**Background**

Mountain rescue teams lose radio contact in deep valleys and need a relay in the air for hours, with no runway near. A small firm that builds aircraft to order, one customer at a time, wants a VTOL fixed-wing drone for them: it takes off and lands upright, and cruises on a wing. It expects to build 60 a year.

**Goals**

- Carry 6 kg of payload for 4 hours at 90 km/h or more, and hover for 3 minutes in all.
- Take a sealed relay of up to 160 x 135 x 85 mm, with four M4 threads on a 120 mm square underneath, and feed it 12 V at 3 A. Its aerial is inside, so its sides must not be screened. Crews exchange it in the field.
- Weigh 26 kg dry, with batteries.
- Stand on a 4 m square pad, and travel in a van with a floor of 2.5 x 1.4 m. Whatever comes off for the van goes back on without tools.
- Survive touchdowns at 1.2 m/s and gusts of 3 g.
- Each steering surface, with its drive, bears 2.3 N m about its hinge line without damage.
- A person outside can make all drives dead, whatever the flight computer does.

**Constraints**

- It flies in rain, and parked in the sun its surfaces reach 60 °C.
- Any battery for propulsion works at 44.4 V, which the teams' ground equipment serves.
- Works cost: 15,000 euros at most, bought parts included. Tooling: 40,000 euros at most for the whole aircraft.
- The firm has a workshop for machining, welding, sheet metal, woodwork, bonding and painting. Regular suppliers do castings, mouldings, plastics forming, laminates, extrusions, springs, printed parts and circuit boards.

The designer's answer:

**Two ways of flying**

I start with the weight. My list of parts in low-cost materials comes to an estimated 29.8 kg dry, not 26. I size everything on that figure: with 6 kg of payload and 10 litres of petrol (7.4 kg) it is 43.2 kg, or 424 N.

At 30 m/s and an assumed glide ratio of 9 the drag is 47 N. With a propeller of 65 % that takes 47 x 30 / 0.65 = 2.2 kW. Four hours need 8.7 kWh, which is 48 kg of battery at 0.18 kWh/kg, so batteries lose. A two-stroke at 0.6 kg/kWh burns 1.3 kg an hour, and 10 litres last 5.7 hours. I choose a 60 cc opposed twin of 3.8 kW with a pusher propeller. At 7,500 rpm that is 4.8 N m, and the engine's own main bearings carry the propeller.

For the hover I weigh tilting rotors against four fixed ones. Tilting rotors would also have to cruise, on 2.2 kW of electricity for hours, and the engine's flywheel alternator gives 200 W. Fixed rotors need no tilt joints. They cost drag in cruise, and I accept that.

A rotor carries 106 N in the hover on average. With the full payload the balance point lies an estimated 29 mm ahead of the rotors' centre, so the front ones carry about 111 N. A 27 inch propeller at 5,650 rpm gives 0.068 x 1.225 x 94.2² x 0.686⁴ = 164 N, so four lift about 1.5 times the weight. I expect 3.6 N m in the hover, and 3.8 at the front, against the motor's rated 3.9; that margin is thin. Before release a full-load hover must show how hot the front motors get; if it is too hot, they need a larger size. There is no gearing, and two 6001 bearings in each motor take the thrust easily, 164 N against a static rating of about 2.4 kN each. A 30 inch propeller would hover on less power, but the rear ones would then cut into the pusher's disc. With 27 inch the discs pass about 34 mm apart.

Four motors at 3.6 N m and 476 rad/s take 6.9 kW, about 8 kW from the battery. Two 22.2 V, 16 Ah packs in series hold 710 Wh. Four fifths of that lasts 4.3 minutes.

**Booms, wing and tail**

The rotors stand on two booms 1,136 mm apart. The front one has a lever of 584 mm to the first wing bolt: 164 N x 0.584 m = 96 N m. A formed plastic boom, 58 x 50 mm with a 1.1 mm wall, would bend by about 50 mm. A 40 x 30 x 1.5 tube of 6061 bends by about 5 mm, so the tube carries and the shell is only a fairing. Windows for the speed controllers and the plug weaken the tube to a section modulus of 0.88 cm³, which gives a nominal 109 MPa. The windows' corners see more, and their fatigue is still to be worked out. Riveted and bonded 7075 cheeks hold the milled motor plates.

The wing has 0.95 m² and spans 3.62 m. Its lift coefficient is 0.81 at 30 m/s and 1.17 at 25 m/s. A one-piece wing won't go into the van, so I part it at 635 mm each side, just outboard of the booms. The rotors' loads then never cross a joint that is opened every day. A 30 x 26 carbon tube joins the panels. At 3 g the outer panel brings about 170 N m, and 170 / 1.155 cm³ = 147 MPa. A square carbon tube in the centre wing's nose hands the booms' pitching moment to the fuselage.

A tailplane with two fins would do, but an inverted V needs only two panels and two servos, and it ties the booms together at its apex. It plugs in on two 32 mm carbon tubes with threaded collars.

The ailerons and ruddervators are sawn from cedar. At 40 m/s one needs about 0.3 x 980 Pa x 0.035 m² x 0.05 m = 0.5 N m. The 2.3 N m that each surface must bear is harder, and sizes the servos. At a ruddervator's full throw the rod has a lever of 18.4 mm on the hinge line and 24.2 mm on the servo, so a servo that stalls at 2.3 N m would hold only 1.7 N m there, and then give way. I choose standard-size ones that stall at 3.2 N m and bear about 1.4 N m for good. At stall the rod carries up to 138 N, which four hinges share.

**Skins that pass radio and cost little**

Laminated carbon would be lighter and stiffer. It also screens the relay's aerial, and it costs hours of hand work on every skin. I use vacuum-formed polycarbonate: 1.5 mm on the fuselage, 1 mm on the wing and 1.1 mm on the booms. One-sided moulds keep the tooling cheap. They ask for 2° of draft and a split into halves.

Hot polycarbonate wants to grow, and the carbon spar holds it back. At 60 °C, 20 K above the bonding temperature, that gives 20 x 0.14 = 2.8 MPa of compression. Cedar stringers leave ordinary flat panels at most 38 mm wide, which buckle at about 6 MPa.

Frames and most ribs are laser-cut birch plywood, flat, with tenons or slots that place them on each other. Winglets, fairings and servo covers are printed in PA12, which needs no moulds; hollow ones stay open at one end so that powder gets out. Collars, ferrules and standoffs are turned.

**Payload, fuel and landing**

The relay is screwed to a plywood plate on the bench. The plate slides in through a hatch in the right flank, under two studs, on to two rails with rubber buffers. Two screws, reached from above through the avionics tray, hold it.

The tank is rotomoulded HDPE, which suits one closed shape with wide corners and an even 3 mm wall. It holds 10.5 litres and lies midway between front and rear rotors, so burning fuel hardly shifts the balance. The lift leads pass above it in a sealed duct, and the ignition sits behind the firewall. Petrol attacks polycarbonate, so skins and tank bay get two-pack paint.

Two bows of 7.94 mm 7075 plate take the landing. At 1.2 m/s the energy is 0.5 x 43.2 x 1.2² = 31 J, and I size them for 50 J. Their inside bend radius of 56 mm stretches the outer face by 6.6 %.

**Wires, assembly and service**

Engine, motors, controllers, servos, batteries and autopilot are bought. Lift power runs from the packs through a contactor and a fused distributor to plugs under the wing, and on to controllers inside the boom spars. A converter on the alternator feeds servos, autopilot and payload, with a small standby pack behind it. Five servos at 3.5 A in a stall and the ignition at 0.8 A take 18.3 A, so the servos' supply gives 20 A, and each servo has a 5 A fuse. One switch on the left flank opens both the ignition's supply and the contactor's. It lies about 0.25 m from the front left rotor's disc and leaves the servos live, so it can't be the only stop. A radio stop on the avionics tray, with a receiver and contacts of its own, opens both supplies and the servos' as well.

Frames and floors are bonded first, then the fuselage halves round them. The tank goes in from above, followed by seats and duct, bows and engine. The centre wing is screwed down on four M6 and each boom hangs on two. With the wing and seats off, the tank lifts out again.

**Verdicts**

- 6 kg payload: met on the rails, which see 6 MPa at 1 g and 18 at 3 g, while 6061-T6 yields at about 240; the rest of its load path is to be tested. Dry, the balance point lies at an estimated 152 mm, behind the 136 mm limit, so some load must always ride in the bay, as ballast if need be. About 1.7 kg just reaches the limit; I ask for at least 3 kg.
- 4 hours, 90 km/h, 3 minutes of hover: to be tested; worked at 5.7 hours and 4.3 minutes.
- Relay: size and threads met; the bay takes 168 x 140 x 92 mm, and the plate has four M4 holes on a 120 mm square. 12 V at 3 A is met in cruise, where all loads take about 70 of the alternator's 200 W. At idle the alternator gives only 60 W, so the standby pack then carries servos and ignition, which leaves the relay its 36 W. That takes about 25 W for 4.3 minutes, or 1.8 of the pack's 118 Wh; the autopilot switches the relay off only if that pack runs low. Screening is to be tested. The closed belly gives no view down.
- Exchange in the field: met, with eight screws and one plug, if each relay keeps a plate of its own.
- 26 kg dry: missed, at an estimated 29.8 kg. The cheap skins explain only part of this: 3.4 m² of them weigh about 4.6 kg, and laminated ones can't save 3.8 of that. I ask the buyer whether 29.8 kg will do; if not, 3.8 kg must come off before release.
- Pad: met, 3.62 m by 2.2 m over the propellers. Van: met, 2.2 x 1.27 m with blades fore and aft; the longest loose piece is the 1.97 m joiner.
- No tools: met; the outer wings slide on and latch, and a button frees them.
- Touchdown, 3 g, rain: to be tested.
- 2.3 N m on the surfaces: not shown yet. By their nominal stall torque the servos hold 3.2 x 18.4 / 24.2 = 2.4 N m at a ruddervator's full throw, the worst place; that margin is thin, and a weak or hot servo can use it up. They must be measured hot, and replaced by stronger ones if they stall below 3.03 N m. Surfaces and linkages are to be tested.
- Drives dead from outside: met on paper only while the radio stop has its link. It cuts engine, rotors and servos whatever the autopilot does. The discs end 1.2 m from the aircraft's middle, so a person who works it from 10 m stands 8.8 m clear of them. Its range and contacts are to be tested. A lost link doesn't trip it, or a deep valley would bring the aircraft down. Without the link only the flank switch is left, which can't be reached safely while the front left rotor turns, so crews try the radio stop before each flight. That doesn't help if the link fails later, so this stays open: the aircraft needs a second stop that works without the link, clear of the discs, and cuts the servos too.
- 60 °C: met on paper for the wing's ordinary flat panels, at 2.8 MPa against 6; the rest is to be tested.
- 44.4 V: met, by two 22.2 V packs in series.
- Cost and tooling: not costed, so neither limit is shown. The works cost must be added up against 15,000 euros, and all tooling against 40,000, before release. Formed skins, laser-cut plywood, printed fairings and standard bought units serve them.

The model that follows still weighs 29.8 kg, with nothing taken off. The buyer's answer must come before its release.

design.py (build123d, millimetres) builds the pieces and their assembly, and ends with product, the parts list, where each made piece names the folder of its shop programs. Its other words: bodies: what moves as one, the first standing still; joins: how the copies of a body hold; joints: a tree, each at 0 in the pose drawn; stops: copies that meet at the end of a range; loops: pins that close a linkage; springs: their two ends; cables: drawn only; order: each copy with the way it comes from, and how far; show: about six seconds of the product at work; carries: the load of its use; yearly: how many are made in a year; spec: the ratings, loads, sizes and flows of such a product; drives: what moves each axis; tools: tool points with their payload; balances: it walks, flies, swims or balances. Part 1 of 5:

FILE: design.py
"""Hybrid VTOL fixed-wing drone. x aft, y to the right wing, z up, the feet on z = 0."""

from bisect import bisect
from functools import cache
from math import acos, atan, atan2, cos, degrees, hypot, radians, sin, sqrt, tan

from build123d import *


SIDES = (-1, 1)  # left, right
BOND = 0.06  # glue line
SEAM = 0.075  # each formed half ends this far short of its parting plane
DRAFT = 2  # of the fuselage and boom halves
THIN_PLY, FLOOR_PLY, THICK_PLY = 3, 4, 6
PRINT_WALL = 1.3
ROUTED_R = 1.6  # inside corners of routed windows
TAPE_W, TAPE_T, NOSE_TAPE = 25, 0.3, 7  # glass tape inside the seams, and how far it reaches back from a leading edge

# Fuselage. Rows: x, half width, belly, top, fullness of the section (2 is an ellipse)
FUSELAGE = ((-642, 0, 254, 254, 2), (-635, 20, 236, 273, 2), (-616, 42, 218, 296, 2.1), (-575, 68, 200, 326, 2.3),
            (-500, 96, 189, 362, 2.6), (-400, 116, 188, 399, 2.9), (-280, 129, 193, 434, 3.2), (-160, 135, 200, 455, 3.6),
            (-20, 137, 204, 463, 4), (120, 135, 209, 459, 4.2), (260, 123, 227, 449, 4.2), (340, 109, 255, 437, 4.2), (402, 95, 278, 427, 4.2))
FUSELAGE_END = 394  # the skin stops short of the engine plate, which moves on its buffers
FUSELAGE_WALL = 1.5
HATCH_FRONT, HATCH_REAR = (-570, 329), (-10, 462)  # x, z of the plane that both hatches lie on
HATCH_GAP, PAINT_T = 0.4, 0.04
SILL_LAP, SILL_SPANS = 6, ((124, 308), (319, 472))  # along that plane; the hatches' rims lap the sills
SILL_DEPTH = 2 * FUSELAGE_WALL + BOND
NOSE_FRAME_X, BATTERY_FRAME_X, WING_FRAME_X, REAR_FRAME_X = -493, -265, -37, 309  # middles
SADDLE_X, SADDLE_Z, SADDLE_R = WING_FRAME_X + THICK_PLY / 2 - 0.2, 428.4, 8.2
SADDLE = ((SADDLE_X, 480), (SADDLE_X, SADDLE_Z), (350, SADDLE_Z), (400, 450))  # x, z of the cut for the wing; it opens the tank's bay from frame to frame
WING_FAIRING_END = 58  # under the wing, where its floor runs out
PAYLOAD_DOOR = (-151, 309, 200, 114, 12)  # x, z, length, height and corner of the opening in the right flank
COAMING_T, COAMING_LAP, COAMING_LEDGE, COAMING_RIB, COAMING_RIB_Y = 2.5, 10, 6, 3, 117
DOOR_SCREW_GRID, DOOR_BOSS = (186, 74), (10, 10)
FRAME_BAND = 22
TENON, TENON_PLAY = 30, 0.25
LUG_L, LUG_W, LUG_H = 16, 20, 14
LUG_X = tuple(x + way * (THICK_PLY + LUG_L) / 2 for x, way in ((NOSE_FRAME_X, -1), (BATTERY_FRAME_X, -1), (BATTERY_FRAME_X, 1), (WING_FRAME_X, -1)))
SWITCH_AT, SWITCH_D = (-140, 15), 12  # x and angle above the widest line
PITOT_AT, PITOT_D = (-92, 26), 8  # on the right
FILLER_AT, FILLER_D = (80, 25), 10  # on the right, 350 ahead of the silencers
VENT_AT, VENT_D, VENT_L = (10, -30), 6, 20  # the tank breathes out 420 ahead of the engine, below it and outboard of its cylinders
ELBOW_DEPTH, ELBOW_L = 8, 13  # the nipples of filler and vent lie along the inside of the skin
BELLY_AERIAL_AT = (346, -53)
DRAINS, DRAIN_D = ((-400, -78), (-30, -88), (318, -78)), 6  # the tank's bay drains on its keel, right behind the wing frame
BAY_VENTS, BAY_VENT_D = ((140, 30), (280, 30), (140, -35), (280, -35)), 12  # air for the tank's bay, under the wing and low down where vapour lies
BELLY_TAPES = ((-488, -41), (-26, 368))  # from, to: they stop short of the wing frame, which is bonded to the skin all round
AERIAL_STUD = 6

BOW_T, BOW_R = 7.94, 56  # bent at seven thicknesses, which stretches the outside 6.6 %
BOW_CROWN_W, BOW_TOE_W, BOW_SWEEP = 34, 18, 18
LEG_ANGLE, TOE_ANGLE, TOE_L = 55, 25, 38
FRONT_BOW, REAR_BOW = (-171, 198, 108), (376, 262, 70)  # x, top of the crown, half its length
BOW_BOLTS = ((-8, -33), (8, -19), (8, 19), (-8, 33))  # x, y: two rows, against drag at the feet
SPACER_D, SPACER_L = 10, 20
LEG_PLATE, LEG_PLATE_X = (36, 104, 12), -3
KEEL_T, KEEL_H, KEEL_SCREW_X, KEEL_HOLE = 4.76, 20, (-15, 9), 13  # keels and knees hand a leg plate's moment to the next frames
KNEE = ((312, 254), (391, 282.5), (391, 294), (350, 294), (312, 278))
KNEE_TENON_Z = 266
FIREWALL_X = REAR_BOW[0]

# Inside the fuselage
BATTERY_FLOOR_Z, BATTERY_FLOOR_W = 236, 156
COMPASS, COMPASS_X = (26, 22, 10), -585  # on a tongue of the battery floor, 275 from the nearest lift lead
LIFT_PACK, LIFT_PACK_X, LIFT_STRAP_X = (190, 63, 76), -385, (-440, -350)
STRAP_W, STRAP_T = 20, 1.2
TRAY_Z, TRAY_W = 370, 232
AVIONICS_PACK, AVIONICS_PACK_X = (150, 131, 16), -395  # lies on the lift packs' straps, under one of its own
PAD = (56, 44, 5)
AVIONICS_PACK_Z = BATTERY_FLOOR_Z + LIFT_PACK[2] + STRAP_T
LIFT_PACK_Y = (LIFT_PACK[1] + PAD[2]) / 2  # two pads between the packs leave them room to swell
CONTACTOR, CONTACTOR_AT = (60, 84, 26), (-208, 0)
PACK_PLUG, PACK_PLUG_NOSE, PACK_PLUG_Y, PACK_PLUG_Z = (30, 26, 14), (16, 22, 10), 24, 387  # two 8 mm contacts
DISTRIBUTOR, DISTRIBUTOR_AT = (50, 68, 26), (-139, 0)
CONVERTER, CONVERTER_AT = (52, 62, 22), (-233, -80)
AUTOPILOT, AUTOPILOT_AT = (90, 46, 28), (-151, 76)
RADIO, RADIO_AT = (34, 62, 14), (-84, 0)
RECEIVER, RECEIVER_AT = (24, 44, 10), (-56, 60)
RADIO_STOP, RADIO_STOP_AT = (34, 44, 14), (-70, -64)
AIRSPEED, AIRSPEED_AT = (22, 26, 10), (-56, 100)
GNSS_D, GNSS_H = 44, 14
PAYLOAD_SOCKET_AT, PAYLOAD_SOCKET_D = (-248, 90), 12
TRAY_SLOT = (-92, -103, 20, 14)  # x, y, length, width: for the switch's lead
BOARD, BOARD_CORNER, BOARD_AT, BOARD_HOLES, BOARD_POST = (100, 64, 1.6), 3, (-151, -77), (90, 54), 10
BOARD_PORTS = {"battery": (-44, -8), "converter": (-44, 8), "logic": (-34, -26), "contactor": (-35, 26), "autopilot": (-8, 26), "throttle": (26, 26),
               "left loom": (44, -11), "right loom": (44, 11), "switch": (26, -26), "ignition": (2, -26), "radio stop": (44, 0)}
RAIL, RAIL_Y, RAIL_Z, RAIL_PITCH, RAIL_END_HOLE = 12, 80, 256, 144, 14
DRIVER_HOLE = 12  # in the tray, over the right rail's tapped holes
PAYLOAD_PLATE, PAYLOAD_WINDOW, PAYLOAD_HOLES, PAYLOAD_SINK = (168, 178), 90, 120, 9  # the payload stands on four countersunk M4, on a 120 square
STUD_D, STUD_HEAD_D, STUD_H, STUD_LEAD, STUD_PLAY = 9, 16, 8, 1.5, 0.3  # the plate's far edge slides under two studs
RAIL_BUFFER = (15, 15, 4, 10, 6)  # diameter, height, thread, stud, tapped depth
TANK_FRONT, TANK_REAR = (-28, 221, 402), (300, 259, 403)  # x, bottom, top: 10.5 litres, filled with 10
TANK_WIDTHS = ((TANK_FRONT[0], 234), (140, 228), (240, 205), (TANK_REAR[0], 174))  # x, width: it passes the wing's saddle with 3 a side
TANK_CORNER, TANK_EDGE, TANK_WALL = 35, 12, 3
TANK_MOUTH, TANK_MOUTH_X = 25, 268  # at the high end of the roof, behind the lead duct
TANK_FLOOR_W, TANK_STRAP_X = 140, (50, 210)
HEADER_TANK, HEADER_Z, HEADER_STRAP_Y, HEADER_NIPPLE_X, NIPPLE_L = (44, 90, 56), 304, -25, 343, 10  # 0.2 litres, two minutes at full throttle
SEAT_Y, SEAT_T, SEAT_H, SEAT_SCREW_Z, SEAT_END_HOLE = 70, 12, 20, 418, 14
LIGHTENING_D, LIGHTENING_PITCH = 11, 20
IGNITION, IGNITION_Z = (50, 66, 24), 351  # on the engine's side of the firewall
FILTER_AT, IGNITION_LEAD_AT, ALTERNATOR_LEAD_AT = (22, 402), (-22, 402), (-6, 414)
GROMMET_D, GROMMET_BORE, GROMMET_LIP = 10, 7, 1.5
HARNESS_PITCH, HARNESS_Z = 13, 421  # grommets in the wing frame; all of them open into the lead duct, none into the tank's bay
HARNESS_Y = [k * HARNESS_PITCH for k in range(-4, 5)]
LIFT_LANES = HARNESS_Y[5:7]  # of a side's two lift leads
# The duct, sealed to wing frame and wing, shuts the lift leads and the trunk plugs off from the tank's bay
DUCT_END, DUCT_FLOOR_Z, DUCT_CLIP_X, DUCT_CLIP_T = 242, 407, 50, 4
SEAL_W, SEAL_T, SEAL_SQUEEZED = 6, 4, 2.9
PACK_LEAD, SIDE_LEAD, PHASE_LEAD, LOOM, THIN_LEAD = 8.5, 7, 5, 4.5, 2.5
DUCT_EXITS = {"alternator": (-14, LOOM), "throttle": (-42, THIN_LEAD), "ignition": (-48, THIN_LEAD), "aerial": (44, THIN_LEAD)}  # y, d: notches under the seal

# Wing. Section: per cent of the chord (negative along the underside), height in per cent; flat from 20 % back
WING_FOIL = ((-100, 0), (-30, 0), (-20, 0), (-10, 0.45), (-5, 1.1), (-2.5, 1.8), (-1, 2.5), (0, 4.2), (1, 6.2), (2.5, 7.8), (5, 9.5), (10, 11.5),
             (20, 13.5), (30, 14), (40, 13.7), (50, 12.6), (60, 11), (70, 8.8), (80, 6.3), (90, 3.4), (100, 0))
WING_Z = 429  # underside
SKIN = 1
CORE_Z = WING_Z + SKIN
ROOT_Y, ROOT_LE, ROOT_CHORD = 635, 18, 330
TIP_Y, TIP_LE, TIP_CHORD = 1700, 84, 173
JOINT_GAP, SKIN_BAYS, SKIN_ARCS, SLEEVE_SETBACK = 0.3, 9, (4, 12), 0.5
SPAR_AT, CAP_W, CAP_T = 0.3, 6, 4  # share of the chord
MAIN_TUBE, REAR_TUBE = (146, 449, 30, 26), (250, 442, 16, 14)  # x, z, outside, bore
SLEEVE_WALL, SLEEVE_PLAY = 1, 0.1
RIB_PLAY, NOTCH_PLAY = 0.4, 0.3  # of the ribs on their tubes, and on the spar
HARDPOINT, HARDPOINT_X, HARDPOINT_FLOOR, HARDPOINT_BORE = (16, 20), (100, 284), 8, 11
HARDPOINT_FOOT, HARDPOINT_SCREWS, HARDPOINT_SCREW_Z = (28, 14), (-9.5, 9.5), 8.5  # two M4 hold its foot to the rib
HARDPOINT_SPIGOT, HARDPOINT_RELIEF = 14, 0.2  # the spigot bears on seat or boom through the skin; the foot stands clear of the skin, which is not clamped
BOOM_Y = 568
HARD_RIB_T, HARD_RIB_NOTCH = 3.04, 12  # the ribs beside the hardpoints carry fuselage and booms, and are 6061
HARD_RIB_Y = tuple(y + (HARDPOINT[1] + HARD_RIB_T) / 2 for y in (SEAT_Y, BOOM_Y))
CENTRE_RIB_Y = (56.5, 165, 243, 321, 399, 477, 555)
TORQUE_TUBE, TORQUE_TUBE_L = (70, 450, 30, 1.5, 3), 1172  # x, z, side, wall, corner: takes the booms' pitching moment to the fuselage
OUTER_RIB_Y = (800, 986, 1262, 1500)
SKIN_RIB_Y = (740, 893, 1080, 1170, 1420, 1595)  # no bay of the skins is longer than 160
# The spar holds back the skins' growth with 0.14 MPa a kelvin. Cedar stringers, leave flat panels 38 wide at most,
# which bear 6 MPa with hinged edges and 11 with clamped ones; the wing is bonded at 40 C
STRINGER, STRINGER_PLAY = 4, 0.7
NOSE_LINES, AFT_LINES, SOCKET_LINES = (-0.095, -0.215, 0.215), (-0.43, -0.77, -0.87, 0.43, 0.54, 0.66, 0.78, 0.9), (-0.54, -0.66)
# From y, to y, shares of the chord (negative below)
STRINGERS = {"Middle stringer": (-58, 58, NOSE_LINES + AFT_LINES),
             "Centre stringer": (83.5, 556.5, NOSE_LINES + AFT_LINES + SOCKET_LINES),
             "Long stringer": (641.5, 1682, (*NOSE_LINES, 0.44, 0.57)),
             "Bay stringer": (641.5, 1263.5, (-0.43, -0.54, -0.66, 0.68)),
             "Root stringer": (641.5, 987.5, (-0.77, -0.87, 0.79, 0.9)),
             "Tip stringer": (1418.5, 1682, (-0.44, -0.58))}
CRADLE_L, CRADLE_H, CRADLE_LIP = 60, 28, 10  # between each end of the outer main sleeve and the spar
CABLE_BAY = (202, 446, 68, 16)  # x, z, length and height of the centre ribs' cable holes
LEAD_HOLES = ((218, 445), (214, 444), (210, 442))  # x, z in the outer ribs, for the aileron's lead
WING_VENT_AT = (202, 340)  # the closed wing breathes and drains here
# Power connectors between fuselage and wing, and between wing and boom: two 7 mm contacts, 16 deep, and eight signal poles
PLUG_X, TRUNK_Y = 202, 30
PLUG_BODY, PLUG_EARS, PLUG_NOSE, PLUG_FLOAT = (48, 16, 12), (58, 16, 2.5), (44, 13, 16), 0.6
WING_SOCKET, SOCKET_FLANGE = (62, 19.8, 26), 4
ROOT_PLUG_AT, ROUND_PLUG_D = (222, 444), 12
TOP_AERIAL_X, TOP_AERIAL_L, BELLY_AERIAL_L = 205, 150, 95
SPIGOT = 16
# Winglet sections: y, z, roll, trailing edge, chord, share of the wing's thickness
WINGLET = ((1720, 430, 0, 257, 166, 1), (1741, 431, 9, 258, 155, 0.95), (1762, 438, 32, 260, 139, 0.85), (1780, 456, 58, 260, 122, 0.75),
           (1790, 481, 75, 258, 105, 0.7), (1796, 513, 80, 255, 87, 0.7), (1802, 547, 80, 252, 69, 0.7), (1807, 578, 80, 249, 51, 0.7))

# Wing lock
LOCK_X, LOCK_Y, LOCK_PIN_Z = 192, 620, 14
PIN_D, PIN_GROOVE_D, PIN_GROOVE_W, PIN_FLANGE_D, PIN_FLANGE_T, PIN_NOSE, PIN_L, PIN_STUD = 8, 5.5, 4, 12, 1.5, 7, 28, 16
LOCK_PLATE, LOCK_TRAVEL = (16, 2.66, 22), 2.2
LOCK_HOUSING, BUTTON_D, BUTTON_H = (24, 18, 36), 10, 5
SPRING_D, SPRING_WIRE, SPRING_FITTED, SPRING_FREE = 6, 0.6, 12.5, 18

FLAP = ((1.6, 3), (4, 7.7), (50, 0.8))
FLAP_CHORD = FLAP[2][0]
FLAP_WEDGE = degrees(atan((FLAP[1][1] - FLAP[2][1]) / (FLAP[2][0] - FLAP[1][0])))
AILERON_Y, AILERON_L, AILERON_THROW, RUDDERVATOR_THROW, FLAP_GAP = 1345, 700, 20, 25, 2
HINGE_Y, HINGE_D, HINGE_L = (-290, -105, 105, 290), 3, 20
HINGE_BLOCK = (12, 16, 10)
FALSE_SPAR_X = -2  # its aft face, from the hinge line
HORN_EYE, HORN_T, HORN_PEGS, PEG_D = (14, -24), 4, (13, 28), 5
ARM, ARM_T, LINK = 25, 4, 62
SERVO_CASE, SERVO_AXIS, SERVO_DOWN, SERVO_UP = (40.4, 20), 10.1, 26.7, 10  # standard servo, holes 49.5 x 10
SERVO_EARS, SERVO_EAR_T, SERVO_HOLES, SERVO_ARM_Z = 54.5, 2.5, (49.5, 10), 12
SERVO_MID = SERVO_AXIS - SERVO_CASE[0] / 2
BALL_D, BALL_W, ROD_END_L, ROD_END_THREAD = 7.94, 6, 21, 10
BALL_Z = SERVO_ARM_Z + ARM_T + BALL_W / 2
COVER, COVER_T, COVER_R, COVER_SCREWS, BAY_FRAME_T, BAY_LAP = (62, 116), 1.6, 6, (42, 106), 5, 4

# Booms. Rows as for the fuselage
BOOM = ((-562, 0, 432, 432, 2), (-556, 17, 415, 446, 2.2), (-540, 32, 402, 458, 2.6), (-515, 41, 395, 465, 3), (-484, 44, 393, 468, 3.2),
        (-450, 42, 393, 464, 3.3), (-400, 36, 394, 454, 3.5), (-320, 30, 394, 448, 3.8), (-200, 29, 395, 446, 4), (17, 29, 395, 444, 4),
        (350, 29, 395, 448, 4), (520, 29, 395, 448, 4), (620, 31, 394, 450, 3.8), (690, 38, 394, 456, 3.5), (720, 42, 394, 464, 3.3),
        (752, 44, 395, 468, 3.2), (785, 42, 397, 464, 3), (825, 33, 404, 457, 2.5), (860, 24, 411, 456, 2.1), (890, 21, 413, 455, 2))
BOOM_END, BOOM_WALL, POD_TOP = 886, 1.1, 461
BOOM_SADDLE, BOOM_CUT_R = ((17, 470), (17, 436), (42, 430), (75, SADDLE_Z), (350, SADDLE_Z), (350, 470)), 3.3
FAIRING_X = (301, 349.4)
ROTOR_X = (-484, 752)
# The boom's spar bears 110 MPa at its windows under a rotor's peak thrust, and the front motor rises 5 mm in the hover.
SPAR_W, SPAR_H, SPAR_WALL, BOOM_SPAR_X = 40, 30, 1.5, (-440, 708)
SPAR_Z, WINDOW_R = WING_Z - SPAR_H, 3.3
FORMER_X = (-340, -30, 480)
# Cheeks, bonded and riveted to the spar's ends, carry the motor plates; the rear ones run on past both rings of the tail's socket
WEB_T, RIVET_Z = 1.9, 414
CHEEK, CHEEK_SLOT, CHEEK_RIVETS = ((-520, 412), (-500, 406), (-440, 403), (-368, 403), (-368, 429), (-400, 449), (-452, 458), (-520, 458)), (-484, 430, 56, 26), (-428, -380)
WEB = ((625, 403), (690, 403), (797, 406), (850, 425), (850, 443), (797, 455), (780, 458), (722, 458), (690, 451), (625, 429))
WEB_SLOT, WEB_RIVETS = (752, 428, 56, 20), (637, 696)  # x, z, length, height; x
SOCKET_FORMER_X, SOCKET_FORMER_T, FORMER_TENON = (800, 841), 3.04, 10
RIVET_HOLE = 3.3
BLIND_RIVET_D = 3.2  # body diameter
BLIND_RIVET_GRIP = WEB_T + SPAR_WALL
BLIND_RIVET_HEAD = 6.7  # head diameter
BLIND_RIVET_RIM = 0.45  # thickness of the head's rim, over the sheet
BLIND_RIVET_CROWN = 1.3  # height of the head over the sheet
BLIND_RIVET_SINK = 0.0  # depth of the 120 degree countersink, 0 for a dome head
BLIND_RIVET_BULB = 4.6  # diameter of the set blind end
BLIND_RIVET_MANDREL = 2  # mandrel diameter
BOOM_BLOCK, BLOCK_LEAD, SIDE_HOLE = (16, SPAR_W - 2 * SPAR_WALL - 0.4, 12), 1, 13  # milled 0.4 under the bore, which strays 0.2
ESC, ESC_X, ESC_WINDOW, ESC_SCREW_GRID, ESC_TERMINAL = (72, 28, 15), (164, 288), (96, 399.4), (83, 18), (-26, 8, 20, 12)
HEAT_SINK, HEAT_SINK_FLOOR = (92, 46, 6), 2.5
MOUNT, MOUNT_BOSS, MOUNT_LUG, MOUNT_LUG_X, MOUNT_SCREW_Z = (104, 74, 3), (38, 4), (10, 12, 16), 27, 452  # the boss lifts the motor's air inlets off the flange
MOUNT_H = MOUNT[2] + MOUNT_BOSS[1]
MOUNT_LEAD_D = 14  # takes a grommet
MOTOR_Z, MOTOR_D, MOTOR_H, MOTOR_PCD, MOTOR_LEAD_D = POD_TOP + MOUNT_H, 90, 38, 40, 12
ACCESS_D, MOTOR_KEY_TURN = 8, -72  # plugged key holes for the motors' screws, degrees round the boom
PROP_PCD, PROP_HUB, PROP_WASHER = 23, (38, 12), (34, 3.04)
# Blade stations: radius, chord, thickness, pitch angle
LIFT_BLADE = ((12, 28, 10, 0), (42, 34, 8, 8), (78, 58, 6.5, 17), (115, 72, 6, 16), (170, 62, 5, 11), (230, 49, 4, 8), (290, 35, 3, 6.5), (343, 20, 2, 5.5))
LIFT_ANGLES = (-47, -86, 8, 18)  # front left, rear left, front right, rear right

# Tail
TAIL_FOIL_HALF = ((1, 1.6), (2.5, 2.5), (5, 3.5), (10, 4.8), (20, 6.1), (30, 6.5), (40, 6.4), (50, 6), (60, 5.3), (70, 4.4), (80, 3.2), (90, 1.7), (100, 0))
TAIL_FOIL = (*((-u, -h) for u, h in TAIL_FOIL_HALF[::-1]), (0, 0), *TAIL_FOIL_HALF)
TAIL_Z, TAIL_LE, TAIL_CHORD, TAIL_SLOPE, APEX_R = 434, 1152, 206, 42.5, 32
TAIL_HINGE_X = TAIL_LE + TAIL_CHORD - FLAP_CHORD
FOOT_STUB, APEX_STUB, TAIL_SPIGOT, TAIL_RIB_Y = 40, 16, 12, 170
TAIL_SLANT = BOOM_Y / cos(radians(TAIL_SLOPE))
PANEL_L = round(TAIL_SLANT - APEX_R * tan(radians(TAIL_SLOPE)) - APEX_STUB - FOOT_STUB)
TAIL_SPAR, TAIL_LEAD_X = (1192, 16, 14), 1284  # x, outside, bore
TAIL_TUBE, TAIL_TUBE_X = (32, 29), (804, 1246)
HOLDER_L, HOLDER_WALL = 16, 2  # of the plug in the tube's nose
FOOT_POD = ((1146, 18), (1156, 19.5), (1240, 19), (1300, 15), (1350, 9.5), (1370, 5))  # x, radius
SOCKET_X, SOCKET_D, SOCKET_FLOOR, SOCKET_RING, SOCKET_MOUTH = 792, 35, 3, (44, 3), 906
COLLAR_THREAD, COLLAR_PITCH, COLLAR_D, COLLAR_GRIP, COLLAR_L = 42, 1.5, 52, 11, 30
COLLAR_SCREW_Z, COLLAR_SCREW_L, SPANNER_HOLE = 14, 8, (4, 2.5)  # the lock screw bears on the ferrule's flange; two holes take a pin spanner
FERRULE_FLANGE, FERRULE = (39, 6), (35, 24)

# Engine and pusher
CRANK_Z, PUSHER_X, PUSHER_ANGLE = 398, 560, 51
ENGINE_BUFFER, BUFFER_AT = (20, 20, 6, 18, 8), ((-56, 404), (56, 404), (-45, 310), (45, 310))
PLATE_X, PLATE_T = FIREWALL_X + THICK_PLY / 2 + ENGINE_BUFFER[1], 4.76
STANDOFF_D, STANDOFF_L, ENGINE_BOLTS, ENGINE_LUG_T = 12, 25, 72, 5
ENGINE_X = PLATE_X + PLATE_T + STANDOFF_L
CYLINDER_X, CYLINDER_STAGGER, FIN_D, FIN_PITCH, HEAD_Y = 43, 3, 70, 6, 120
FLYWHEEL = (88, 92, 16)  # x from the mounting face, diameter, width
STATOR = (82, 20, 12)  # diameter, bore and width of the alternator inside it
SILENCER, EXHAUST = (66, -62, 44, 58), (14, 52, -126)  # y, z, diameter, length; x, y, z of the outlet
CARBURETTOR_X, THROTTLE_Z, THROTTLE_THROW, INTAKE_LEAN, INTAKE = 30, 64, 37.5, 33, (42, 136)
PUSHER_HUB, PUSHER_PCD, PUSHER_PILOT = (48, 16), 29, 10
PUSHER_BLADE = ((14, 32, 12, 0), (44, 31, 10, 16), (78, 42, 8, 31), (118, 48, 6, 23), (165, 45, 4.5, 16), (220, 34, 3, 12.5), (266, 18, 2, 10.5))
SPINNER_D, SPINNER_H, SPINNER_R, SPINNER_CUP, SPINNER_FLOOR = 62, 15, 8, 42, 5

MIN_Z = (Align.CENTER, Align.CENTER, Align.MIN)
MAX_Z = (Align.CENTER, Align.CENTER, Align.MAX)
FAR = 3000
CLEARANCE = {3: 3.4, 4: 4.5, 5: 5.5, 6: 6.6}
SCREW_HOLE, TAPPING_PILOT = 4.2, 2.3
PITCH = {3: 0.5, 4: 0.7, 5: 0.8, 6: 1}


# ---------------------------------------------------------------- curves and places

def frame(origin, z_dir=(0, 0, 1), x_dir=None):
    return Plane(origin=origin, x_dir=x_dir, z_dir=z_dir).location


def both(place):
    """The left and the right place of a piece that is symmetric in its own y, or has a mirrored twin."""
    plane = Plane(place)
    flip = lambda v: (v.X, -v.Y, v.Z)
    return [frame(flip(plane.origin), flip(plane.z_dir), flip(plane.x_dir)), place]


def grid(x, y):
    return [(i * x / 2, j * y / 2) for i in SIDES for j in SIDES]


def circle_of_four(pcd):
    return grid(pcd / sqrt(2), pcd / sqrt(2))


def blend(rows, x):
    """The other columns of rows at x, on a curve through them that never overshoots."""
    xs = [r[0] for r in rows]
    k = min(max(bisect(xs, x) - 1, 0), len(rows) - 2)
    h = xs[k + 1] - xs[k]
    t = (x - xs[k]) / h

    def rate(j, i):
        p, q = [(rows[m + 1][i] - rows[m][i]) / (xs[m + 1] - xs[m]) for m in (max(j - 1, 0), min(j, len(rows) - 2))]
        return 2 * p * q / (p + q) if p * q > 0 else 0

    return [(1 + 2 * t) * (1 - t) ** 2 * rows[k][i] + t * (1 - t) ** 2 * h * rate(k, i) + t * t * (3 - 2 * t) * rows[k + 1][i]
            + t * t * (t - 1) * h * rate(k + 1, i) for i in range(1, len(rows[0]))]


def arcs(points, count):
    """One smooth curve through the points, as count edges."""
    whole, step = Edge.make_spline(points, parameters=list(range(len(points)))), (len(points) - 1) // count
    return [Edge.make_spline(points[j:j + step + 1], [whole.derivative_at(Vector(points[m]), 1) for m in (j, j + step)], parameters=list(range(step + 1)), scale=False)
            for j in range(0, len(points) - 1, step)]


def hull_point(rows, x, turn, depth=0):
    """A point of a hull's right side at x, turn degrees above its widest line, depth under the skin."""
    if depth:
        source = x
        for _ in range(5):
            inward = -hull_normal(rows, source, turn)
            source = max(x - depth * inward.X, rows[0][0] + 0.01)
        point = hull_point(rows, source, turn) + inward * depth
        return Vector(x, point.Y, point.Z)
    width, belly, top, full = blend([(sqrt(r[0] - rows[0][0]), *r[1:]) for r in rows], sqrt(x - rows[0][0]))
    c, s = cos(radians(turn)), sin(radians(turn))
    r = (abs(c) ** full + abs(s) ** full) ** (-1 / full)
    return Vector(x, width * r * c, (belly + top) / 2 + ((top - belly) / 2 - tan(radians(DRAFT)) * width * r * c) * r * s)


def hull_normal(rows, x, turn):
    point = hull_point(rows, x, turn)
    return (hull_point(rows, x, turn + 0.01) - point).cross(hull_point(rows, x + 0.01, turn) - point).normalized()


@cache
def hull_sections(rows, depth):
    """Three sections between each two rows; each runs a little past the parting plane."""
    nose = rows[0][0]
    roots = [sqrt(r[0] - nose) for r in rows]
    xs = [nose + (a + (b - a) * k / 3) ** 2 for a, b in zip(roots, roots[1:]) for k in (1, 2, 3)]
    xs = [nose + depth + 0.3] + [x for x in xs if x > nose + depth + 0.6]
    return [[hull_point(rows, x, 7.5 * k, depth) for k in range(-14, 15)] for x in xs]


@cache
def hull(rows, depth=0):
    return Solid.make_loft([Wire([*arcs(points, 7), Edge.make_line(points[-1], points[0])]) for points in hull_sections(rows, depth)], ruled=True)


def hull_rim(rows, depth, x):
    """y and z of the right half of a hull's section at x, from belly to top."""
    sections = hull_sections(rows, depth)
    k = bisect([s[0].X for s in sections], x) - 1
    t = (x - sections[k][0].X) / (sections[k + 1][0].X - sections[k][0].X)
    points = [a + (b - a) * t for a, b in zip(sections[k], sections[k + 1])][2:-2]
    return [(p.Y if 0 < i < len(points) - 1 else 0, p.Z) for i, p in enumerate(points)]


def bulkhead(rows, wall, x, thick, band=0):
    """The section that a plate across the hull fills; with band, the window that leaves a ring of that width."""
    faces = [hull_rim(rows, wall + BOND, x + way * thick / 2) for way in SIDES]
    middle, half_height, half_width = (faces[0][0][1] + faces[0][-1][1]) / 2, (faces[0][-1][1] - faces[0][0][1]) / 2, faces[0][12][0]
    rim = [min(pair, key=lambda p: hypot(p[0], p[1] - middle)) for pair in zip(*faces)]
    rim = [(y * (1 - band / half_width), middle + (z - middle) * (1 - band / half_height)) for y, z in rim]
    return Face(Wire([Edge.make_spline([(side * y, z) for y, z in rim[::side]], parameters=list(range(len(rim)))) for side in SIDES]))


def on_hull(rows, x, turn, side=1):
    """The place of a fitting on the skin, its z pointing out and its x aft."""
    normal = hull_normal(rows, x, turn)
    return both(frame(hull_point(rows, x, turn), normal, Vector(1, 0, 0) - normal * normal.X))[side > 0]


def on_fuselage(x, turn, side=1):
    return on_hull(FUSELAGE, x, turn, side)


def on_flank(x, z):
    """The place on the fuselage's right side at that height."""
    return on_fuselage(x, blend([(hull_point(FUSELAGE, x, turn).Z, turn) for turn in range(-40, 41, 5)], z)[0])


def foil_point(foil, chord, share, grow=0, thickness=1):
    """x and z on the inner face of a skin, at a share of the chord (negative below); grow moves it outward."""
    rows = [(sqrt(abs(u) / 100) * (1 if u > 0 else -1), h / 100) for u, h in foil]
    at = lambda s: (s * s * chord, blend(rows, s)[0] * chord * thickness)
    s = sqrt(abs(share)) * (1 if share > 0 else -1)
    (x, z), (x0, z0), (x1, z1) = at(s), at(max(s - 0.002, -1)), at(min(s + 0.002, 1))
    run = hypot(x1 - x0, z1 - z0)
    return x - grow * (z1 - z0) / run, z + grow * (x1 - x0) / run


def foil_line(foil, chord, end, grow=0, thickness=1, count=24):
    return [foil_point(foil, chord, end * (k / count) ** 2, grow, thickness) for k in range(count + 1)]


def foil_face(foil, chord, grow=0, end=1, thickness=1):
    """A whole section from its nose at x = 0, cut off at the share end of its chord."""
    upper, lower = (foil_line(foil, chord, way * end, grow, thickness) for way in (1, -1))
    return Face(Wire([*arcs(lower[::-1] + upper[1:], 6), Edge.make_line(upper[-1], lower[-1])]))


def station(y):
    """The leading edge's x and the chord, inside the skin."""
    t = max(abs(y) - ROOT_Y, 0) / (TIP_Y - ROOT_Y)
    return ROOT_LE + SKIN + t * (TIP_LE - ROOT_LE), ROOT_CHORD - 2 * SKIN + t * (TIP_CHORD - ROOT_CHORD)


def wing_point(y, share, grow=0):
    nose, chord = station(y)
    x, z = foil_point(WING_FOIL, chord, share, grow)
    return Vector(nose + x, y, CORE_Z + z)


def wing_top(x, y=0):
    nose, chord = station(y)
    return wing_point(y, (x - nose) / chord).Z


def parting(inner_y, outer_y):
    """The plane through a wing panel's leading and trailing edges; its skins are drawn in it."""
    origin = wing_point(inner_y, 1)
    aft = (origin - wing_point(inner_y, 0)).normalized()
    return Plane(origin, aft, aft.cross(wing_point(outer_y, 1) - origin))


def skin_section(outer, inner, count=4):
    return Wire([*arcs(outer, count), Edge.make_line(outer[-1], inner[-1]), *arcs(inner[::-1], count), Edge.make_line(inner[0], outer[0])])


def skin_line(plane, y, way, grow):
    return [plane.to_local_coords(wing_point(y, way * (k / 24) ** 2, grow)) for k in range(25)]


CENTRE_PLANE, OUTER_PLANE = parting(0, ROOT_Y), parting(ROOT_Y, TIP_Y)
HATCH_SLOPE = atan2(HATCH_REAR[1] - HATCH_FRONT[1], HATCH_REAR[0] - HATCH_FRONT[0])
HATCH_PLANE = Plane((HATCH_FRONT[0], 0, HATCH_FRONT[1]), (cos(HATCH_SLOPE), 0, sin(HATCH_SLOPE)), (-sin(HATCH_SLOPE), 0, cos(HATCH_SLOPE)))
HATCH_SPLIT = HATCH_PLANE.to_local_coords(hull_point(FUSELAGE, BATTERY_FRAME_X, 90)).X
HATCH_END = HATCH_PLANE.to_local_coords(hull_point(FUSELAGE, WING_FRAME_X + 1, 90)).X
TANK_SLOPE, TANK_ROOF_RISE = atan2(TANK_REAR[1] - TANK_FRONT[1], TANK_REAR[0] - TANK_FRONT[0]), (TANK_REAR[2] - TANK_FRONT[2]) / (TANK_REAR[0] - TANK_FRONT[0])
STOPPER = frame((TANK_MOUTH_X, 0, TANK_FRONT[2] + (TANK_MOUTH_X - TANK_FRONT[0]) * TANK_ROOF_RISE), (-TANK_ROOF_RISE, 0, 1), (1, 0, TANK_ROOF_RISE))

SPAR_ROOT, SPAR_TIP = wing_point(ROOT_Y + THICK_PLY + BOND, -SPAR_AT), wing_point(TIP_Y - SPIGOT - 1, -SPAR_AT)
SPAR_PLACE, SPAR_L = frame(SPAR_ROOT, x_dir=SPAR_TIP - SPAR_ROOT), (SPAR_TIP - SPAR_ROOT).length

TRAILING = (wing_point(TIP_Y, 1) - wing_point(ROOT_Y, 1)).normalized()
HINGE_AFT = Vector(TRAILING.Y, -TRAILING.X, 0)
HINGE_RISE = FLAP_CHORD * sin(radians(FLAP_WEDGE)) + FLAP[2][1]
AILERON_HINGE = frame((wing_point(AILERON_Y, 1).X - (FLAP_CHORD - 0.7) / TRAILING.Y, AILERON_Y, WING_Z + HINGE_RISE), x_dir=HINGE_AFT)
FALSE_SPAR_L = AILERON_L - 2 * FLAP_GAP - SPIGOT


def on_tail(side, slant):
    """A place on a tail panel's chord plane, slant up from its tube; z points away from the other panel."""
    return Pos(0, side * BOOM_Y, TAIL_Z) * Rot(-side * TAIL_SLOPE, 0, 0) * Pos(0, -side * slant, 0)


PANELS = [on_tail(side, FOOT_STUB + PANEL_L / 2) for side in SIDES]
TAIL_CORE = TAIL_CHORD - 2 * SKIN
FALSE_SPAR_FRONT = (TAIL_HINGE_X + FALSE_SPAR_X - THIN_PLY - TAIL_LE - SKIN) / TAIL_CORE  # share of the tail's chord


def tail_height(x):
    """Half the thickness inside the tail's skins."""
    return foil_point(TAIL_FOIL, TAIL_CORE, (x - TAIL_LE - SKIN) / TAIL_CORE)[1]


def linkage(droop, servo_z):
    """x and z of the servo's axis and of the two balls, from the hinge line, for a surface drawn drooped by that angle."""
    eye = (Rot(0, droop, 0) * Pos(HORN_EYE[0], 0, HORN_EYE[1])).position
    x = eye.X - sqrt(LINK ** 2 - (eye.Z - servo_z + ARM) ** 2)
    return Vector(x, 0, servo_z), Vector(x, 0, servo_z - ARM), eye


WING_LINKAGE, TAIL_LINKAGE = linkage(FLAP_WEDGE, SKIN - HINGE_RISE + SERVO_CASE[1] / 2 + 0.1), linkage(0, 0)


def bay_floor(tail, x):
    """z of the lower skin's inner face in a servo bay, x from the hinge line."""
    return -tail_height(TAIL_HINGE_X + x) if tail else SKIN - HINGE_RISE


def bay_middle(tail):
    return (TAIL_LINKAGE if tail else WING_LINKAGE)[0].X + SERVO_MID


def bay_screws(tail):
    spots = [(bay_middle(tail) + x, y) for x, y in grid(*COVER_SCREWS)]
    return [frame((x, y, bay_floor(tail, x)), (bay_floor(tail, x + 0.5) - bay_floor(tail, x - 0.5), 0, -1)) * Pos(0, 0, COVER_T) for x, y in spots]


def servo_place(tail):
    return frame((TAIL_LINKAGE if tail else WING_LINKAGE)[0] - Vector(0, BALL_Z, 0), (0, 1, 0), (1, 0, 0))


SERVO_SCREWS = [(SERVO_MID + x, y) for x, y in grid(*SERVO_HOLES)]
THROTTLE_SERVO = frame((PLATE_X + PLATE_T, LINK, CRANK_Z + THROTTLE_Z), (1, 0, 0), (0, -1, 0))
ENGINE = Pos(ENGINE_X, 0, CRANK_Z)


# ---------------------------------------------------------------- fuselage

def half_shell(rows, wall):
    with BuildPart() as shell:
        add(hull(rows))
        add(hull(rows, wall), mode=Mode.SUBTRACT)
        split(bisect_by=Plane.XZ.offset(-SEAM), keep=Keep.BOTTOM)
    return shell.part


@cache
def fuselage_shell():
    return half_shell(FUSELAGE, FUSELAGE_WALL)


def side_cut(points, radius):
    """A notch seen from the side, with round corners, closed across its two ends."""
    with BuildSketch() as notch:
        with BuildLine():
            FilletPolyline(*points, radius=radius)
            Line(points[-1], points[0])
        make_face()
    return notch.sketch


def fuselage_holes(side):
    """Place and diameter of each round hole, given on the right half."""
    holes = [(frame((at + x, y, top + 4), (0, 0, -1)), SPACER_D + 1) for at, top, _ in (FRONT_BOW, REAR_BOW) for x, y in BOW_BOLTS if y > 0]
    if side < 0:
        return holes + [(on_fuselage(*SWITCH_AT), SWITCH_D + 0.1)]
    holes += [(on_fuselage(*at), DRAIN_D) for at in DRAINS] + [(on_fuselage(*at), BAY_VENT_D) for at in BAY_VENTS]
    return holes + [(on_fuselage(*at), d + 0.1) for at, d in ((PITOT_AT, PITOT_D), (FILLER_AT, FILLER_D), (BELLY_AERIAL_AT, AERIAL_STUD), (VENT_AT, VENT_D))]


def door_room(grow):
    """The payload's opening, that much wider all round, through the right flank."""
    x, z, length, height, corner = PAYLOAD_DOOR
    with BuildPart() as room:
        with BuildSketch(Plane.XZ):
            with Locations((x, z)):
                RectangleRounded(length + 2 * grow, height + 2 * grow, corner + grow)
        extrude(amount=-FAR)
    return room.part


def fuselage_half(side):
    with BuildPart() as half:
        add(fuselage_shell())
        split(bisect_by=Plane.YZ.offset(FUSELAGE_END), keep=Keep.BOTTOM)
        split(bisect_by=HATCH_PLANE, keep=Keep.BOTTOM)
        extrude(Plane.XZ * side_cut(SADDLE, SADDLE_R), amount=FAR, both=True, mode=Mode.SUBTRACT)
        for place, d in fuselage_holes(side):
            with Locations(place):
                Cylinder(d / 2, 30, mode=Mode.SUBTRACT)
        if side < 0:
            mirror(about=Plane.XZ, mode=Mode.REPLACE)
        else:
            add(door_room(0), mode=Mode.SUBTRACT)
    return half.part


def make_left_fuselage_half():
    return fuselage_half(-1)


def make_right_fuselage_half():
    return fuselage_half(1)


DOOR_SCREWS = [on_flank(PAYLOAD_DOOR[0] + x, PAYLOAD_DOOR[1] + z) for x, z in grid(*DOOR_SCREW_GRID)]


def make_payload_hatch():
    with BuildPart() as lid:
        add(fuselage_shell())
        add(door_room(-HATCH_GAP), mode=Mode.INTERSECT)
        with Locations(*DOOR_SCREWS):
            Cylinder(CLEARANCE[4] / 2, 8, mode=Mode.SUBTRACT)
    return lid.part


def make_payload_coaming():
    """Bonded inside the opening's edge, which its rib stiffens; the hatch lies flush on its ledge, and its four bosses take heat-set inserts."""
    with BuildPart() as rib:
        add(door_room(COAMING_RIB - COAMING_LEDGE))
        split(bisect_by=Plane.XZ.offset(-COAMING_RIB_Y), keep=Keep.BOTTOM)
    with BuildPart() as ring:
        add(door_room(COAMING_LAP))
        add(hull(FUSELAGE, FUSELAGE_WALL + COAMING_T), mode=Mode.SUBTRACT)
        add(rib.part)
        add(door_room(-COAMING_LEDGE), mode=Mode.SUBTRACT)
        with Locations(*DOOR_SCREWS):
            Cylinder(DOOR_BOSS[0] / 2, FUSELAGE_WALL + DOOR_BOSS[1], align=MAX_Z)
        add(hull(FUSELAGE, FUSELAGE_WALL + BOND), mode=Mode.INTERSECT)
        with Locations(*DOOR_SCREWS):
            Hole(2.5, 2 * DOOR_BOSS[1])
    return ring.part


def belly_tape(span):
    """Laid in epoxy over the inside of the seam between the halves."""
    def section(x):
        width = hull_point(FUSELAGE, x, 0).Y
        half = [hull_point(FUSELAGE, x, -degrees(acos(share * TAPE_W / 2 / width)), FUSELAGE_WALL + BOND) for share in (1, 0.5, 0)]
        line = half + [Vector(x, -p.Y, p.Z) for p in half[1::-1]]
        return Wire.make_polygon(line + [p + Vector(0, 0, TAPE_T) for p in line[::-1]])

    xs = [points[0].X for points in hull_sections(FUSELAGE, FUSELAGE_WALL)]
    with BuildPart() as tape:
        add(Solid.make_loft([section(x) for x in xs if x > LUG_X[0] - TAPE_W], ruled=True))
        for x, keep in zip(span, (Keep.TOP, Keep.BOTTOM)):
            split(bisect_by=Plane.YZ.offset(x), keep=keep)
    return tape.part


def hatch_screw(x):
    slope = hull_point(FUSELAGE, x + 1, 90) - hull_point(FUSELAGE, x - 1, 90)
    return frame(hull_point(FUSELAGE, x, 90), (-slope.Z, 0, slope.X), slope)


@cache
def hatch_dome(depth):
    """The hull from two sill laps below the hatches' plane upwards, that far under the skin, drawn in that plane."""
    with BuildPart() as dome:
        add(HATCH_PLANE.to_local_coords(hull(FUSELAGE, depth)))
        split(bisect_by=Plane.XY.offset(-2 * SILL_LAP), keep=Keep.TOP)
        split(bisect_by=Plane.XZ, keep=Keep.BOTTOM)
        mirror(about=Plane.XZ)
    return dome.part


def hatch(way, screws):
    with BuildPart() as lid:
        add(hatch_dome(0))
        add(hatch_dome(FUSELAGE_WALL), mode=Mode.SUBTRACT)
        split(bisect_by=Plane.XY.offset(HATCH_GAP / 2), keep=Keep.TOP)
        split(bisect_by=Plane.YZ.offset(HATCH_SPLIT + way * HATCH_GAP / 2), keep=Keep.TOP if way > 0 else Keep.BOTTOM)
        if way > 0:
            split(bisect_by=Plane.YZ.offset(HATCH_END), keep=Keep.BOTTOM)
        with Locations(*[HATCH_PLANE.location.inverse() * hatch_screw(x) for x in screws]):
            Cylinder(CLEARANCE[4] / 2, 8, mode=Mode.SUBTRACT)
    return lid.part


def make_battery_hatch():
    return hatch(-1, LUG_X[:2])


def make_avionics_hatch():
    return hatch(1, LUG_X[2:])


def sill(span, side):
    """A strip of the skin's sheet, bonded inside a fuselage half along the hatches' plane; it places a hatch's rim and sheds rain."""
    with BuildPart() as strip:
        add(hatch_dome(FUSELAGE_WALL + BOND))
        with Locations((sum(span) / 2, side * FAR / 2, 0)):
            Box(span[1] - span[0], FAR, 2 * SILL_LAP, mode=Mode.INTERSECT)
        add(hatch_dome(SILL_DEPTH), mode=Mode.SUBTRACT)
    return strip.part


def make_left_battery_sill():
    return sill(SILL_SPANS[0], -1)


def make_right_battery_sill():
    return sill(SILL_SPANS[0], 1)


def make_left_avionics_sill():
    return sill(SILL_SPANS[1], -1)


def make_right_avionics_sill():
    return sill(SILL_SPANS[1], 1)


def hatch_lug(x):
    """Bonded to a frame under the hatch, whose inner face it follows; it takes a heat-set insert."""
    ends = [(x + way * LUG_L / 2, hull_rim(FUSELAGE, FUSELAGE_WALL + BOND, x + way * LUG_L / 2)[-1][1]) for way in SIDES]
    fall, floor = LUG_W / 2 * tan(radians(DRAFT + 1.5)), min(z for _, z in ends) - LUG_H
    with BuildPart() as lug:
        for at, top in ends:
            with BuildSketch(Plane.YZ.offset(at)):
                Polygon((-LUG_W / 2, floor), (LUG_W / 2, floor), (LUG_W / 2, top - fall), (0, top), (-LUG_W / 2, top - fall), align=None)
        loft(ruled=True)
        with Locations(hatch_screw(x)):
            Cylinder(2.5, 12, align=MAX_Z, mode=Mode.SUBTRACT)
    return lug.part


def make_nose_lug():
    return hatch_lug(LUG_X[0])


def make_battery_lug():
    return hatch_lug(LUG_X[1])


def make_avionics_lug():
    return hatch_lug(LUG_X[2])


def make_wing_lug():
    return hatch_lug(LUG_X[3])


def tank_floor_z(x):
    return TANK_FRONT[1] + (x - TANK_FRONT[0]) * tan(TANK_SLOPE)


def leg_top(bow):
    return bow[1] + SPACER_L + LEG_PLATE[2]

def ring_frame(x, sill, bars=(), mortises=(), holes=(), slots=(), top=FAR, bow=None):
    """A plate across the fuselage, open above sill. bars: z from, to; mortises: y, z, width, height; holes: y, z, d; slots: z, length, height."""
    with BuildSketch() as window:
        add(bulkhead(FUSELAGE, FUSELAGE_WALL, x, THICK_PLY, FRAME_BAND))
        for low, high in ((0, sill), *bars):
            with Locations((0, (low + high) / 2)):
                Rectangle(FAR, high - low, mode=Mode.SUBTRACT)
    with BuildPart() as plate:
        with BuildSketch(Plane.YZ.offset(x)):
            add(bulkhead(FUSELAGE, FUSELAGE_WALL, x, THICK_PLY))
            if window.sketch.faces():
                add(window.sketch, mode=Mode.SUBTRACT)
            with Locations((0, top + FAR / 2)):
                Rectangle(FAR, FAR, mode=Mode.SUBTRACT)
            if bow:  # the leg plate and its keels lie in this notch
                with Locations((0, leg_top(bow))):
                    Rectangle(LEG_PLATE[1] + 2 * KEEL_T + TENON_PLAY, FAR, align=(Align.CENTER, Align.MAX), mode=Mode.SUBTRACT)
            elif any(start < x < end for start, end in BELLY_TAPES):  # a flat clears the belly's tape, and lets water run to a drain
                with Locations((0, max(hull_rim(FUSELAGE, FUSELAGE_WALL, x + way * THICK_PLY / 2)[0][1] for way in SIDES) + 4 * TAPE_T)):
                    Rectangle(FAR, FAR, align=(Align.CENTER, Align.MAX), mode=Mode.SUBTRACT)
            for y, z, width, height in mortises:
                with Locations((y, z)):
                    Rectangle(width + TENON_PLAY, height + TENON_PLAY, mode=Mode.SUBTRACT)
            for y, z, d in holes:
                with Locations((y, z)):
                    Circle(d / 2, mode=Mode.SUBTRACT)
            for z, length, height in slots:
                with Locations((0, z)):
                    SlotOverall(length, height, mode=Mode.SUBTRACT)
        extrude(amount=THICK_PLY / 2, both=True)
    return plate.part


KEEL_Y, KEEL_Z = (LEG_PLATE[1] + KEEL_T) / 2, leg_top(FRONT_BOW) - LEG_PLATE[2] / 2
FLOOR_MORTISES = [(side * 40, BATTERY_FLOOR_Z - FLOOR_PLY / 2, TENON, FLOOR_PLY) for side in SIDES]
TRAY_MORTISES = [(side * 70, TRAY_Z - FLOOR_PLY / 2, TENON, FLOOR_PLY) for side in SIDES]
KEEL_MORTISES, KNEE_MORTISES = ([(side * KEEL_Y, z, KEEL_T, LEG_PLATE[2]) for side in SIDES] for z in (KEEL_Z, KNEE_TENON_Z))
TRAY_BAR = (TRAY_Z - 12, TRAY_Z + 8)
RAIL_HOLES = [(side * RAIL_Y, RAIL_Z, CLEARANCE[4]) for side in SIDES]
SEAT_HOLES = [(side * SEAT_Y, SEAT_SCREW_Z, CLEARANCE[5]) for side in SIDES]
FIREWALL_GROMMETS = (IGNITION_LEAD_AT, FILTER_AT, ALTERNATOR_LEAD_AT)


def tank_mortise(x):
    return 0, tank_floor_z(x) - FLOOR_PLY / 2, TENON, FLOOR_PLY + THICK_PLY * tan(TANK_SLOPE) + 0.1


def make_nose_frame():
    return ring_frame(NOSE_FRAME_X, BATTERY_FLOOR_Z + 10, mortises=[*FLOOR_MORTISES, (0, *FLOOR_MORTISES[0][1:])])


def make_battery_frame():
    return ring_frame(BATTERY_FRAME_X, RAIL_Z + 12, [TRAY_BAR], FLOOR_MORTISES + TRAY_MORTISES + KEEL_MORTISES, RAIL_HOLES)


def make_leg_frame():
    """Its right side ends under the payload's opening."""
    with BuildPart() as plate:
        add(ring_frame(FRONT_BOW[0], RAIL_Z - 11, top=TRAY_Z - FLOOR_PLY, bow=FRONT_BOW))
        with Locations((FRONT_BOW[0], RAIL_Y, PAYLOAD_DOOR[1] - PAYLOAD_DOOR[3] / 2 - COAMING_LAP - 1)):
            Box(2 * THICK_PLY, FAR, FAR, align=(Align.CENTER, Align.MIN, Align.MIN), mode=Mode.SUBTRACT)
    return plate.part


def make_wing_frame():
    grommets = [(y, HARNESS_Z, GROMMET_D) for y in HARNESS_Y]
    return ring_frame(WING_FRAME_X, FAR, mortises=[*TRAY_MORTISES, *KEEL_MORTISES, tank_mortise(WING_FRAME_X)], holes=RAIL_HOLES + SEAT_HOLES + grommets)


def make_rear_frame():
    bars = [(HEADER_Z, HEADER_Z + HEADER_TANK[2]), (394, FAR)]
    return ring_frame(REAR_FRAME_X, 286, bars, [*KNEE_MORTISES, tank_mortise(REAR_FRAME_X)], SEAT_HOLES, [(411, 104, 18)], top=SADDLE_Z)


def make_firewall():
    holes = [(y, z, CLEARANCE[6]) for y, z in BUFFER_AT] + [(y, z, GROMMET_D) for y, z in FIREWALL_GROMMETS]
    return ring_frame(FIREWALL_X, FAR, holes=holes, bow=REAR_BOW)


def floor_plate(length, width, tenons, cuts=(), holes=(), tongue=0):
    """A floor between two frames, about its middle, its top on z = 0. cuts: x, y, length, width; holes: x, y, d; a tongue reaches that far forward."""
    with BuildPart() as plate:
        with BuildSketch():
            Rectangle(length, width)
            with Locations(*[(0, y) for y in tenons]):
                Rectangle(length + 2 * THICK_PLY - 1, TENON)
            if tongue:
                Rectangle(tongue, TENON, align=(Align.MAX, Align.CENTER))
            for x, y, along, across in cuts:
                with Locations((x, y)):
                    RectangleRounded(along, across, min(along / 2 - 0.5, across / 2 - 0.5, 8), mode=Mode.SUBTRACT)
            for x, y, d in holes:
                with Locations((x, y)):
                    Circle(d / 2, mode=Mode.SUBTRACT)
        extrude(amount=-FLOOR_PLY)
    return plate.part


BATTERY_FLOOR_X, TRAY_X, TANK_FLOOR_X = (NOSE_FRAME_X + BATTERY_FRAME_X) / 2, (BATTERY_FRAME_X + WING_FRAME_X) / 2, (WING_FRAME_X + REAR_FRAME_X) / 2
BOARD_SCREWS = [(BOARD_AT[0] + x, BOARD_AT[1] + y) for x, y in grid(*BOARD_HOLES)]


def make_battery_floor():
    straps = [(x - BATTERY_FLOOR_X, side * (LIFT_PACK_Y + LIFT_PACK[1] / 2 + 2), STRAP_W + 4, 4) for x in (*LIFT_STRAP_X, AVIONICS_PACK_X) for side in SIDES]
    return floor_plate(BATTERY_FRAME_X - NOSE_FRAME_X - THICK_PLY, BATTERY_FLOOR_W, [m[0] for m in FLOOR_MORTISES], straps + [(-16, side * 30, 60, 36) for side in SIDES],
                       tongue=BATTERY_FLOOR_X - COMPASS_X + COMPASS[0] / 2)


def make_avionics_tray():
    cuts = [(BOARD_AT[0] - TRAY_X + 14, BOARD_AT[1], 40, 40), (TRAY_SLOT[0] - TRAY_X, *TRAY_SLOT[1:])]
    holes = [(x - TRAY_X, y, CLEARANCE[3]) for x, y in BOARD_SCREWS] + [(x, RAIL_Y, DRIVER_HOLE) for x in RAIL_TAPS]
    holes += [(PAYLOAD_SOCKET_AT[0] - TRAY_X, PAYLOAD_SOCKET_AT[1], PAYLOAD_SOCKET_D + 0.1)]
    return floor_plate(WING_FRAME_X - BATTERY_FRAME_X - THICK_PLY, TRAY_W, [m[0] for m in TRAY_MORTISES], cuts, holes)


def make_tank_floor():
    length = (REAR_FRAME_X - WING_FRAME_X - THICK_PLY) / cos(TANK_SLOPE) - 1
    return floor_plate(length, TANK_FLOOR_W, [0], [(-6, 0, 120, 90)])


SEAT_X = (WING_FRAME_X + THICK_PLY / 2, REAR_FRAME_X - THICK_PLY / 2)
LIGHTENING_X = [HARDPOINT_X[0] + k * LIGHTENING_PITCH for k in range(-5, 9) if k]


def make_wing_seat():
    """One of two beams between the frames; the wing is screwed down on them."""
    with BuildPart() as seat:
        with BuildSketch(Plane.XZ):
            with Locations((sum(SEAT_X) / 2, WING_Z - SEAT_H / 2)):
                Rectangle(SEAT_X[1] - SEAT_X[0], SEAT_H)
            with Locations(*[(x, WING_Z - SEAT_H / 2) for x in LIGHTENING_X]):
                Circle(LIGHTENING_D / 2, mode=Mode.SUBTRACT)
        extrude(amount=SEAT_T / 2, both=True)
        with Locations(*[(x, 0, WING_Z) for x in HARDPOINT_X]):
            Hole(3, SEAT_H)
        with Locations(*[frame((x, 0, SEAT_SCREW_Z), (way, 0, 0)) for x, way in zip(SEAT_X, SIDES)]):
            Hole(2.5, SEAT_END_HOLE)
    return seat.part


DUCT_X, DUCT_W, DUCT_TOP = (SEAT_X[0] + SEAL_SQUEEZED, DUCT_END), 2 * SEAT_Y - SEAT_T - 2 * BOND, WING_Z - SEAL_SQUEEZED


def duct_block(start, end, inset, low, high):
    """A block from start to end along x, that far inside the duct's sides."""
    with BuildPart() as block:
        with Locations((start, 0, low)):
            Box(end - start, DUCT_W - 2 * inset, high - low, align=(Align.MIN, Align.CENTER, Align.MIN))
    return block.part


def make_lead_duct():
    """A trough between the seats, which lifts out with them. Its rim carries the seal, and two clips grip the lift leads"""
    (front, rear), wall = DUCT_X, PRINT_WALL
    with BuildPart() as duct:
        add(duct_block(front, rear, 0, DUCT_FLOOR_Z, DUCT_TOP))
        add(duct_block(front + wall, rear - wall, wall, DUCT_FLOOR_Z + wall, DUCT_TOP - wall), mode=Mode.SUBTRACT)
        add(duct_block(front, rear - SEAL_W, SEAL_W, DUCT_FLOOR_Z + SEAL_W, WING_Z), mode=Mode.SUBTRACT)
        with BuildSketch(Plane.YZ.offset(DUCT_CLIP_X)):
            with Locations(*[(side * sum(LIFT_LANES) / 2, DUCT_FLOOR_Z) for side in SIDES]):
                Rectangle(HARNESS_PITCH + SIDE_LEAD + 2 * wall + 1, DUCT_TOP - DUCT_FLOOR_Z, align=(Align.CENTER, Align.MIN))
            with Locations(*[(side * y, HARNESS_Z) for y in LIFT_LANES for side in SIDES]):
                Circle(SIDE_LEAD / 2 + 0.1, mode=Mode.SUBTRACT)
                Rectangle(SIDE_LEAD - 1, SIDE_LEAD, align=(Align.CENTER, Align.MIN), mode=Mode.SUBTRACT)
        extrude(amount=DUCT_CLIP_T)
        with BuildSketch(Plane.YZ.offset(rear)):
            for y, d in DUCT_EXITS.values():
                with Locations((y, DUCT_TOP)):
                    SlotOverall(2 * d + 0.2, d + 0.2, rotation=90)
        extrude(amount=-SEAL_W - 1, mode=Mode.SUBTRACT)
    return duct.part


RAIL_L = WING_FRAME_X - BATTERY_FRAME_X - THICK_PLY - 2 * RAIL_BUFFER[1]
RAIL_TAPS = [way * RAIL_PITCH / 2 for way in SIDES]


def make_payload_rail():
    with BuildPart() as rail:
        Box(RAIL_L, RAIL, RAIL)
        with Locations(*[(x, 0, RAIL / 2) for x in RAIL_TAPS]):
            Hole(2, RAIL)
        with Locations(*[frame((way * RAIL_L / 2, 0, 0), (way, 0, 0)) for way in SIDES]):
            Hole(2, RAIL_END_HOLE)
    return rail.part
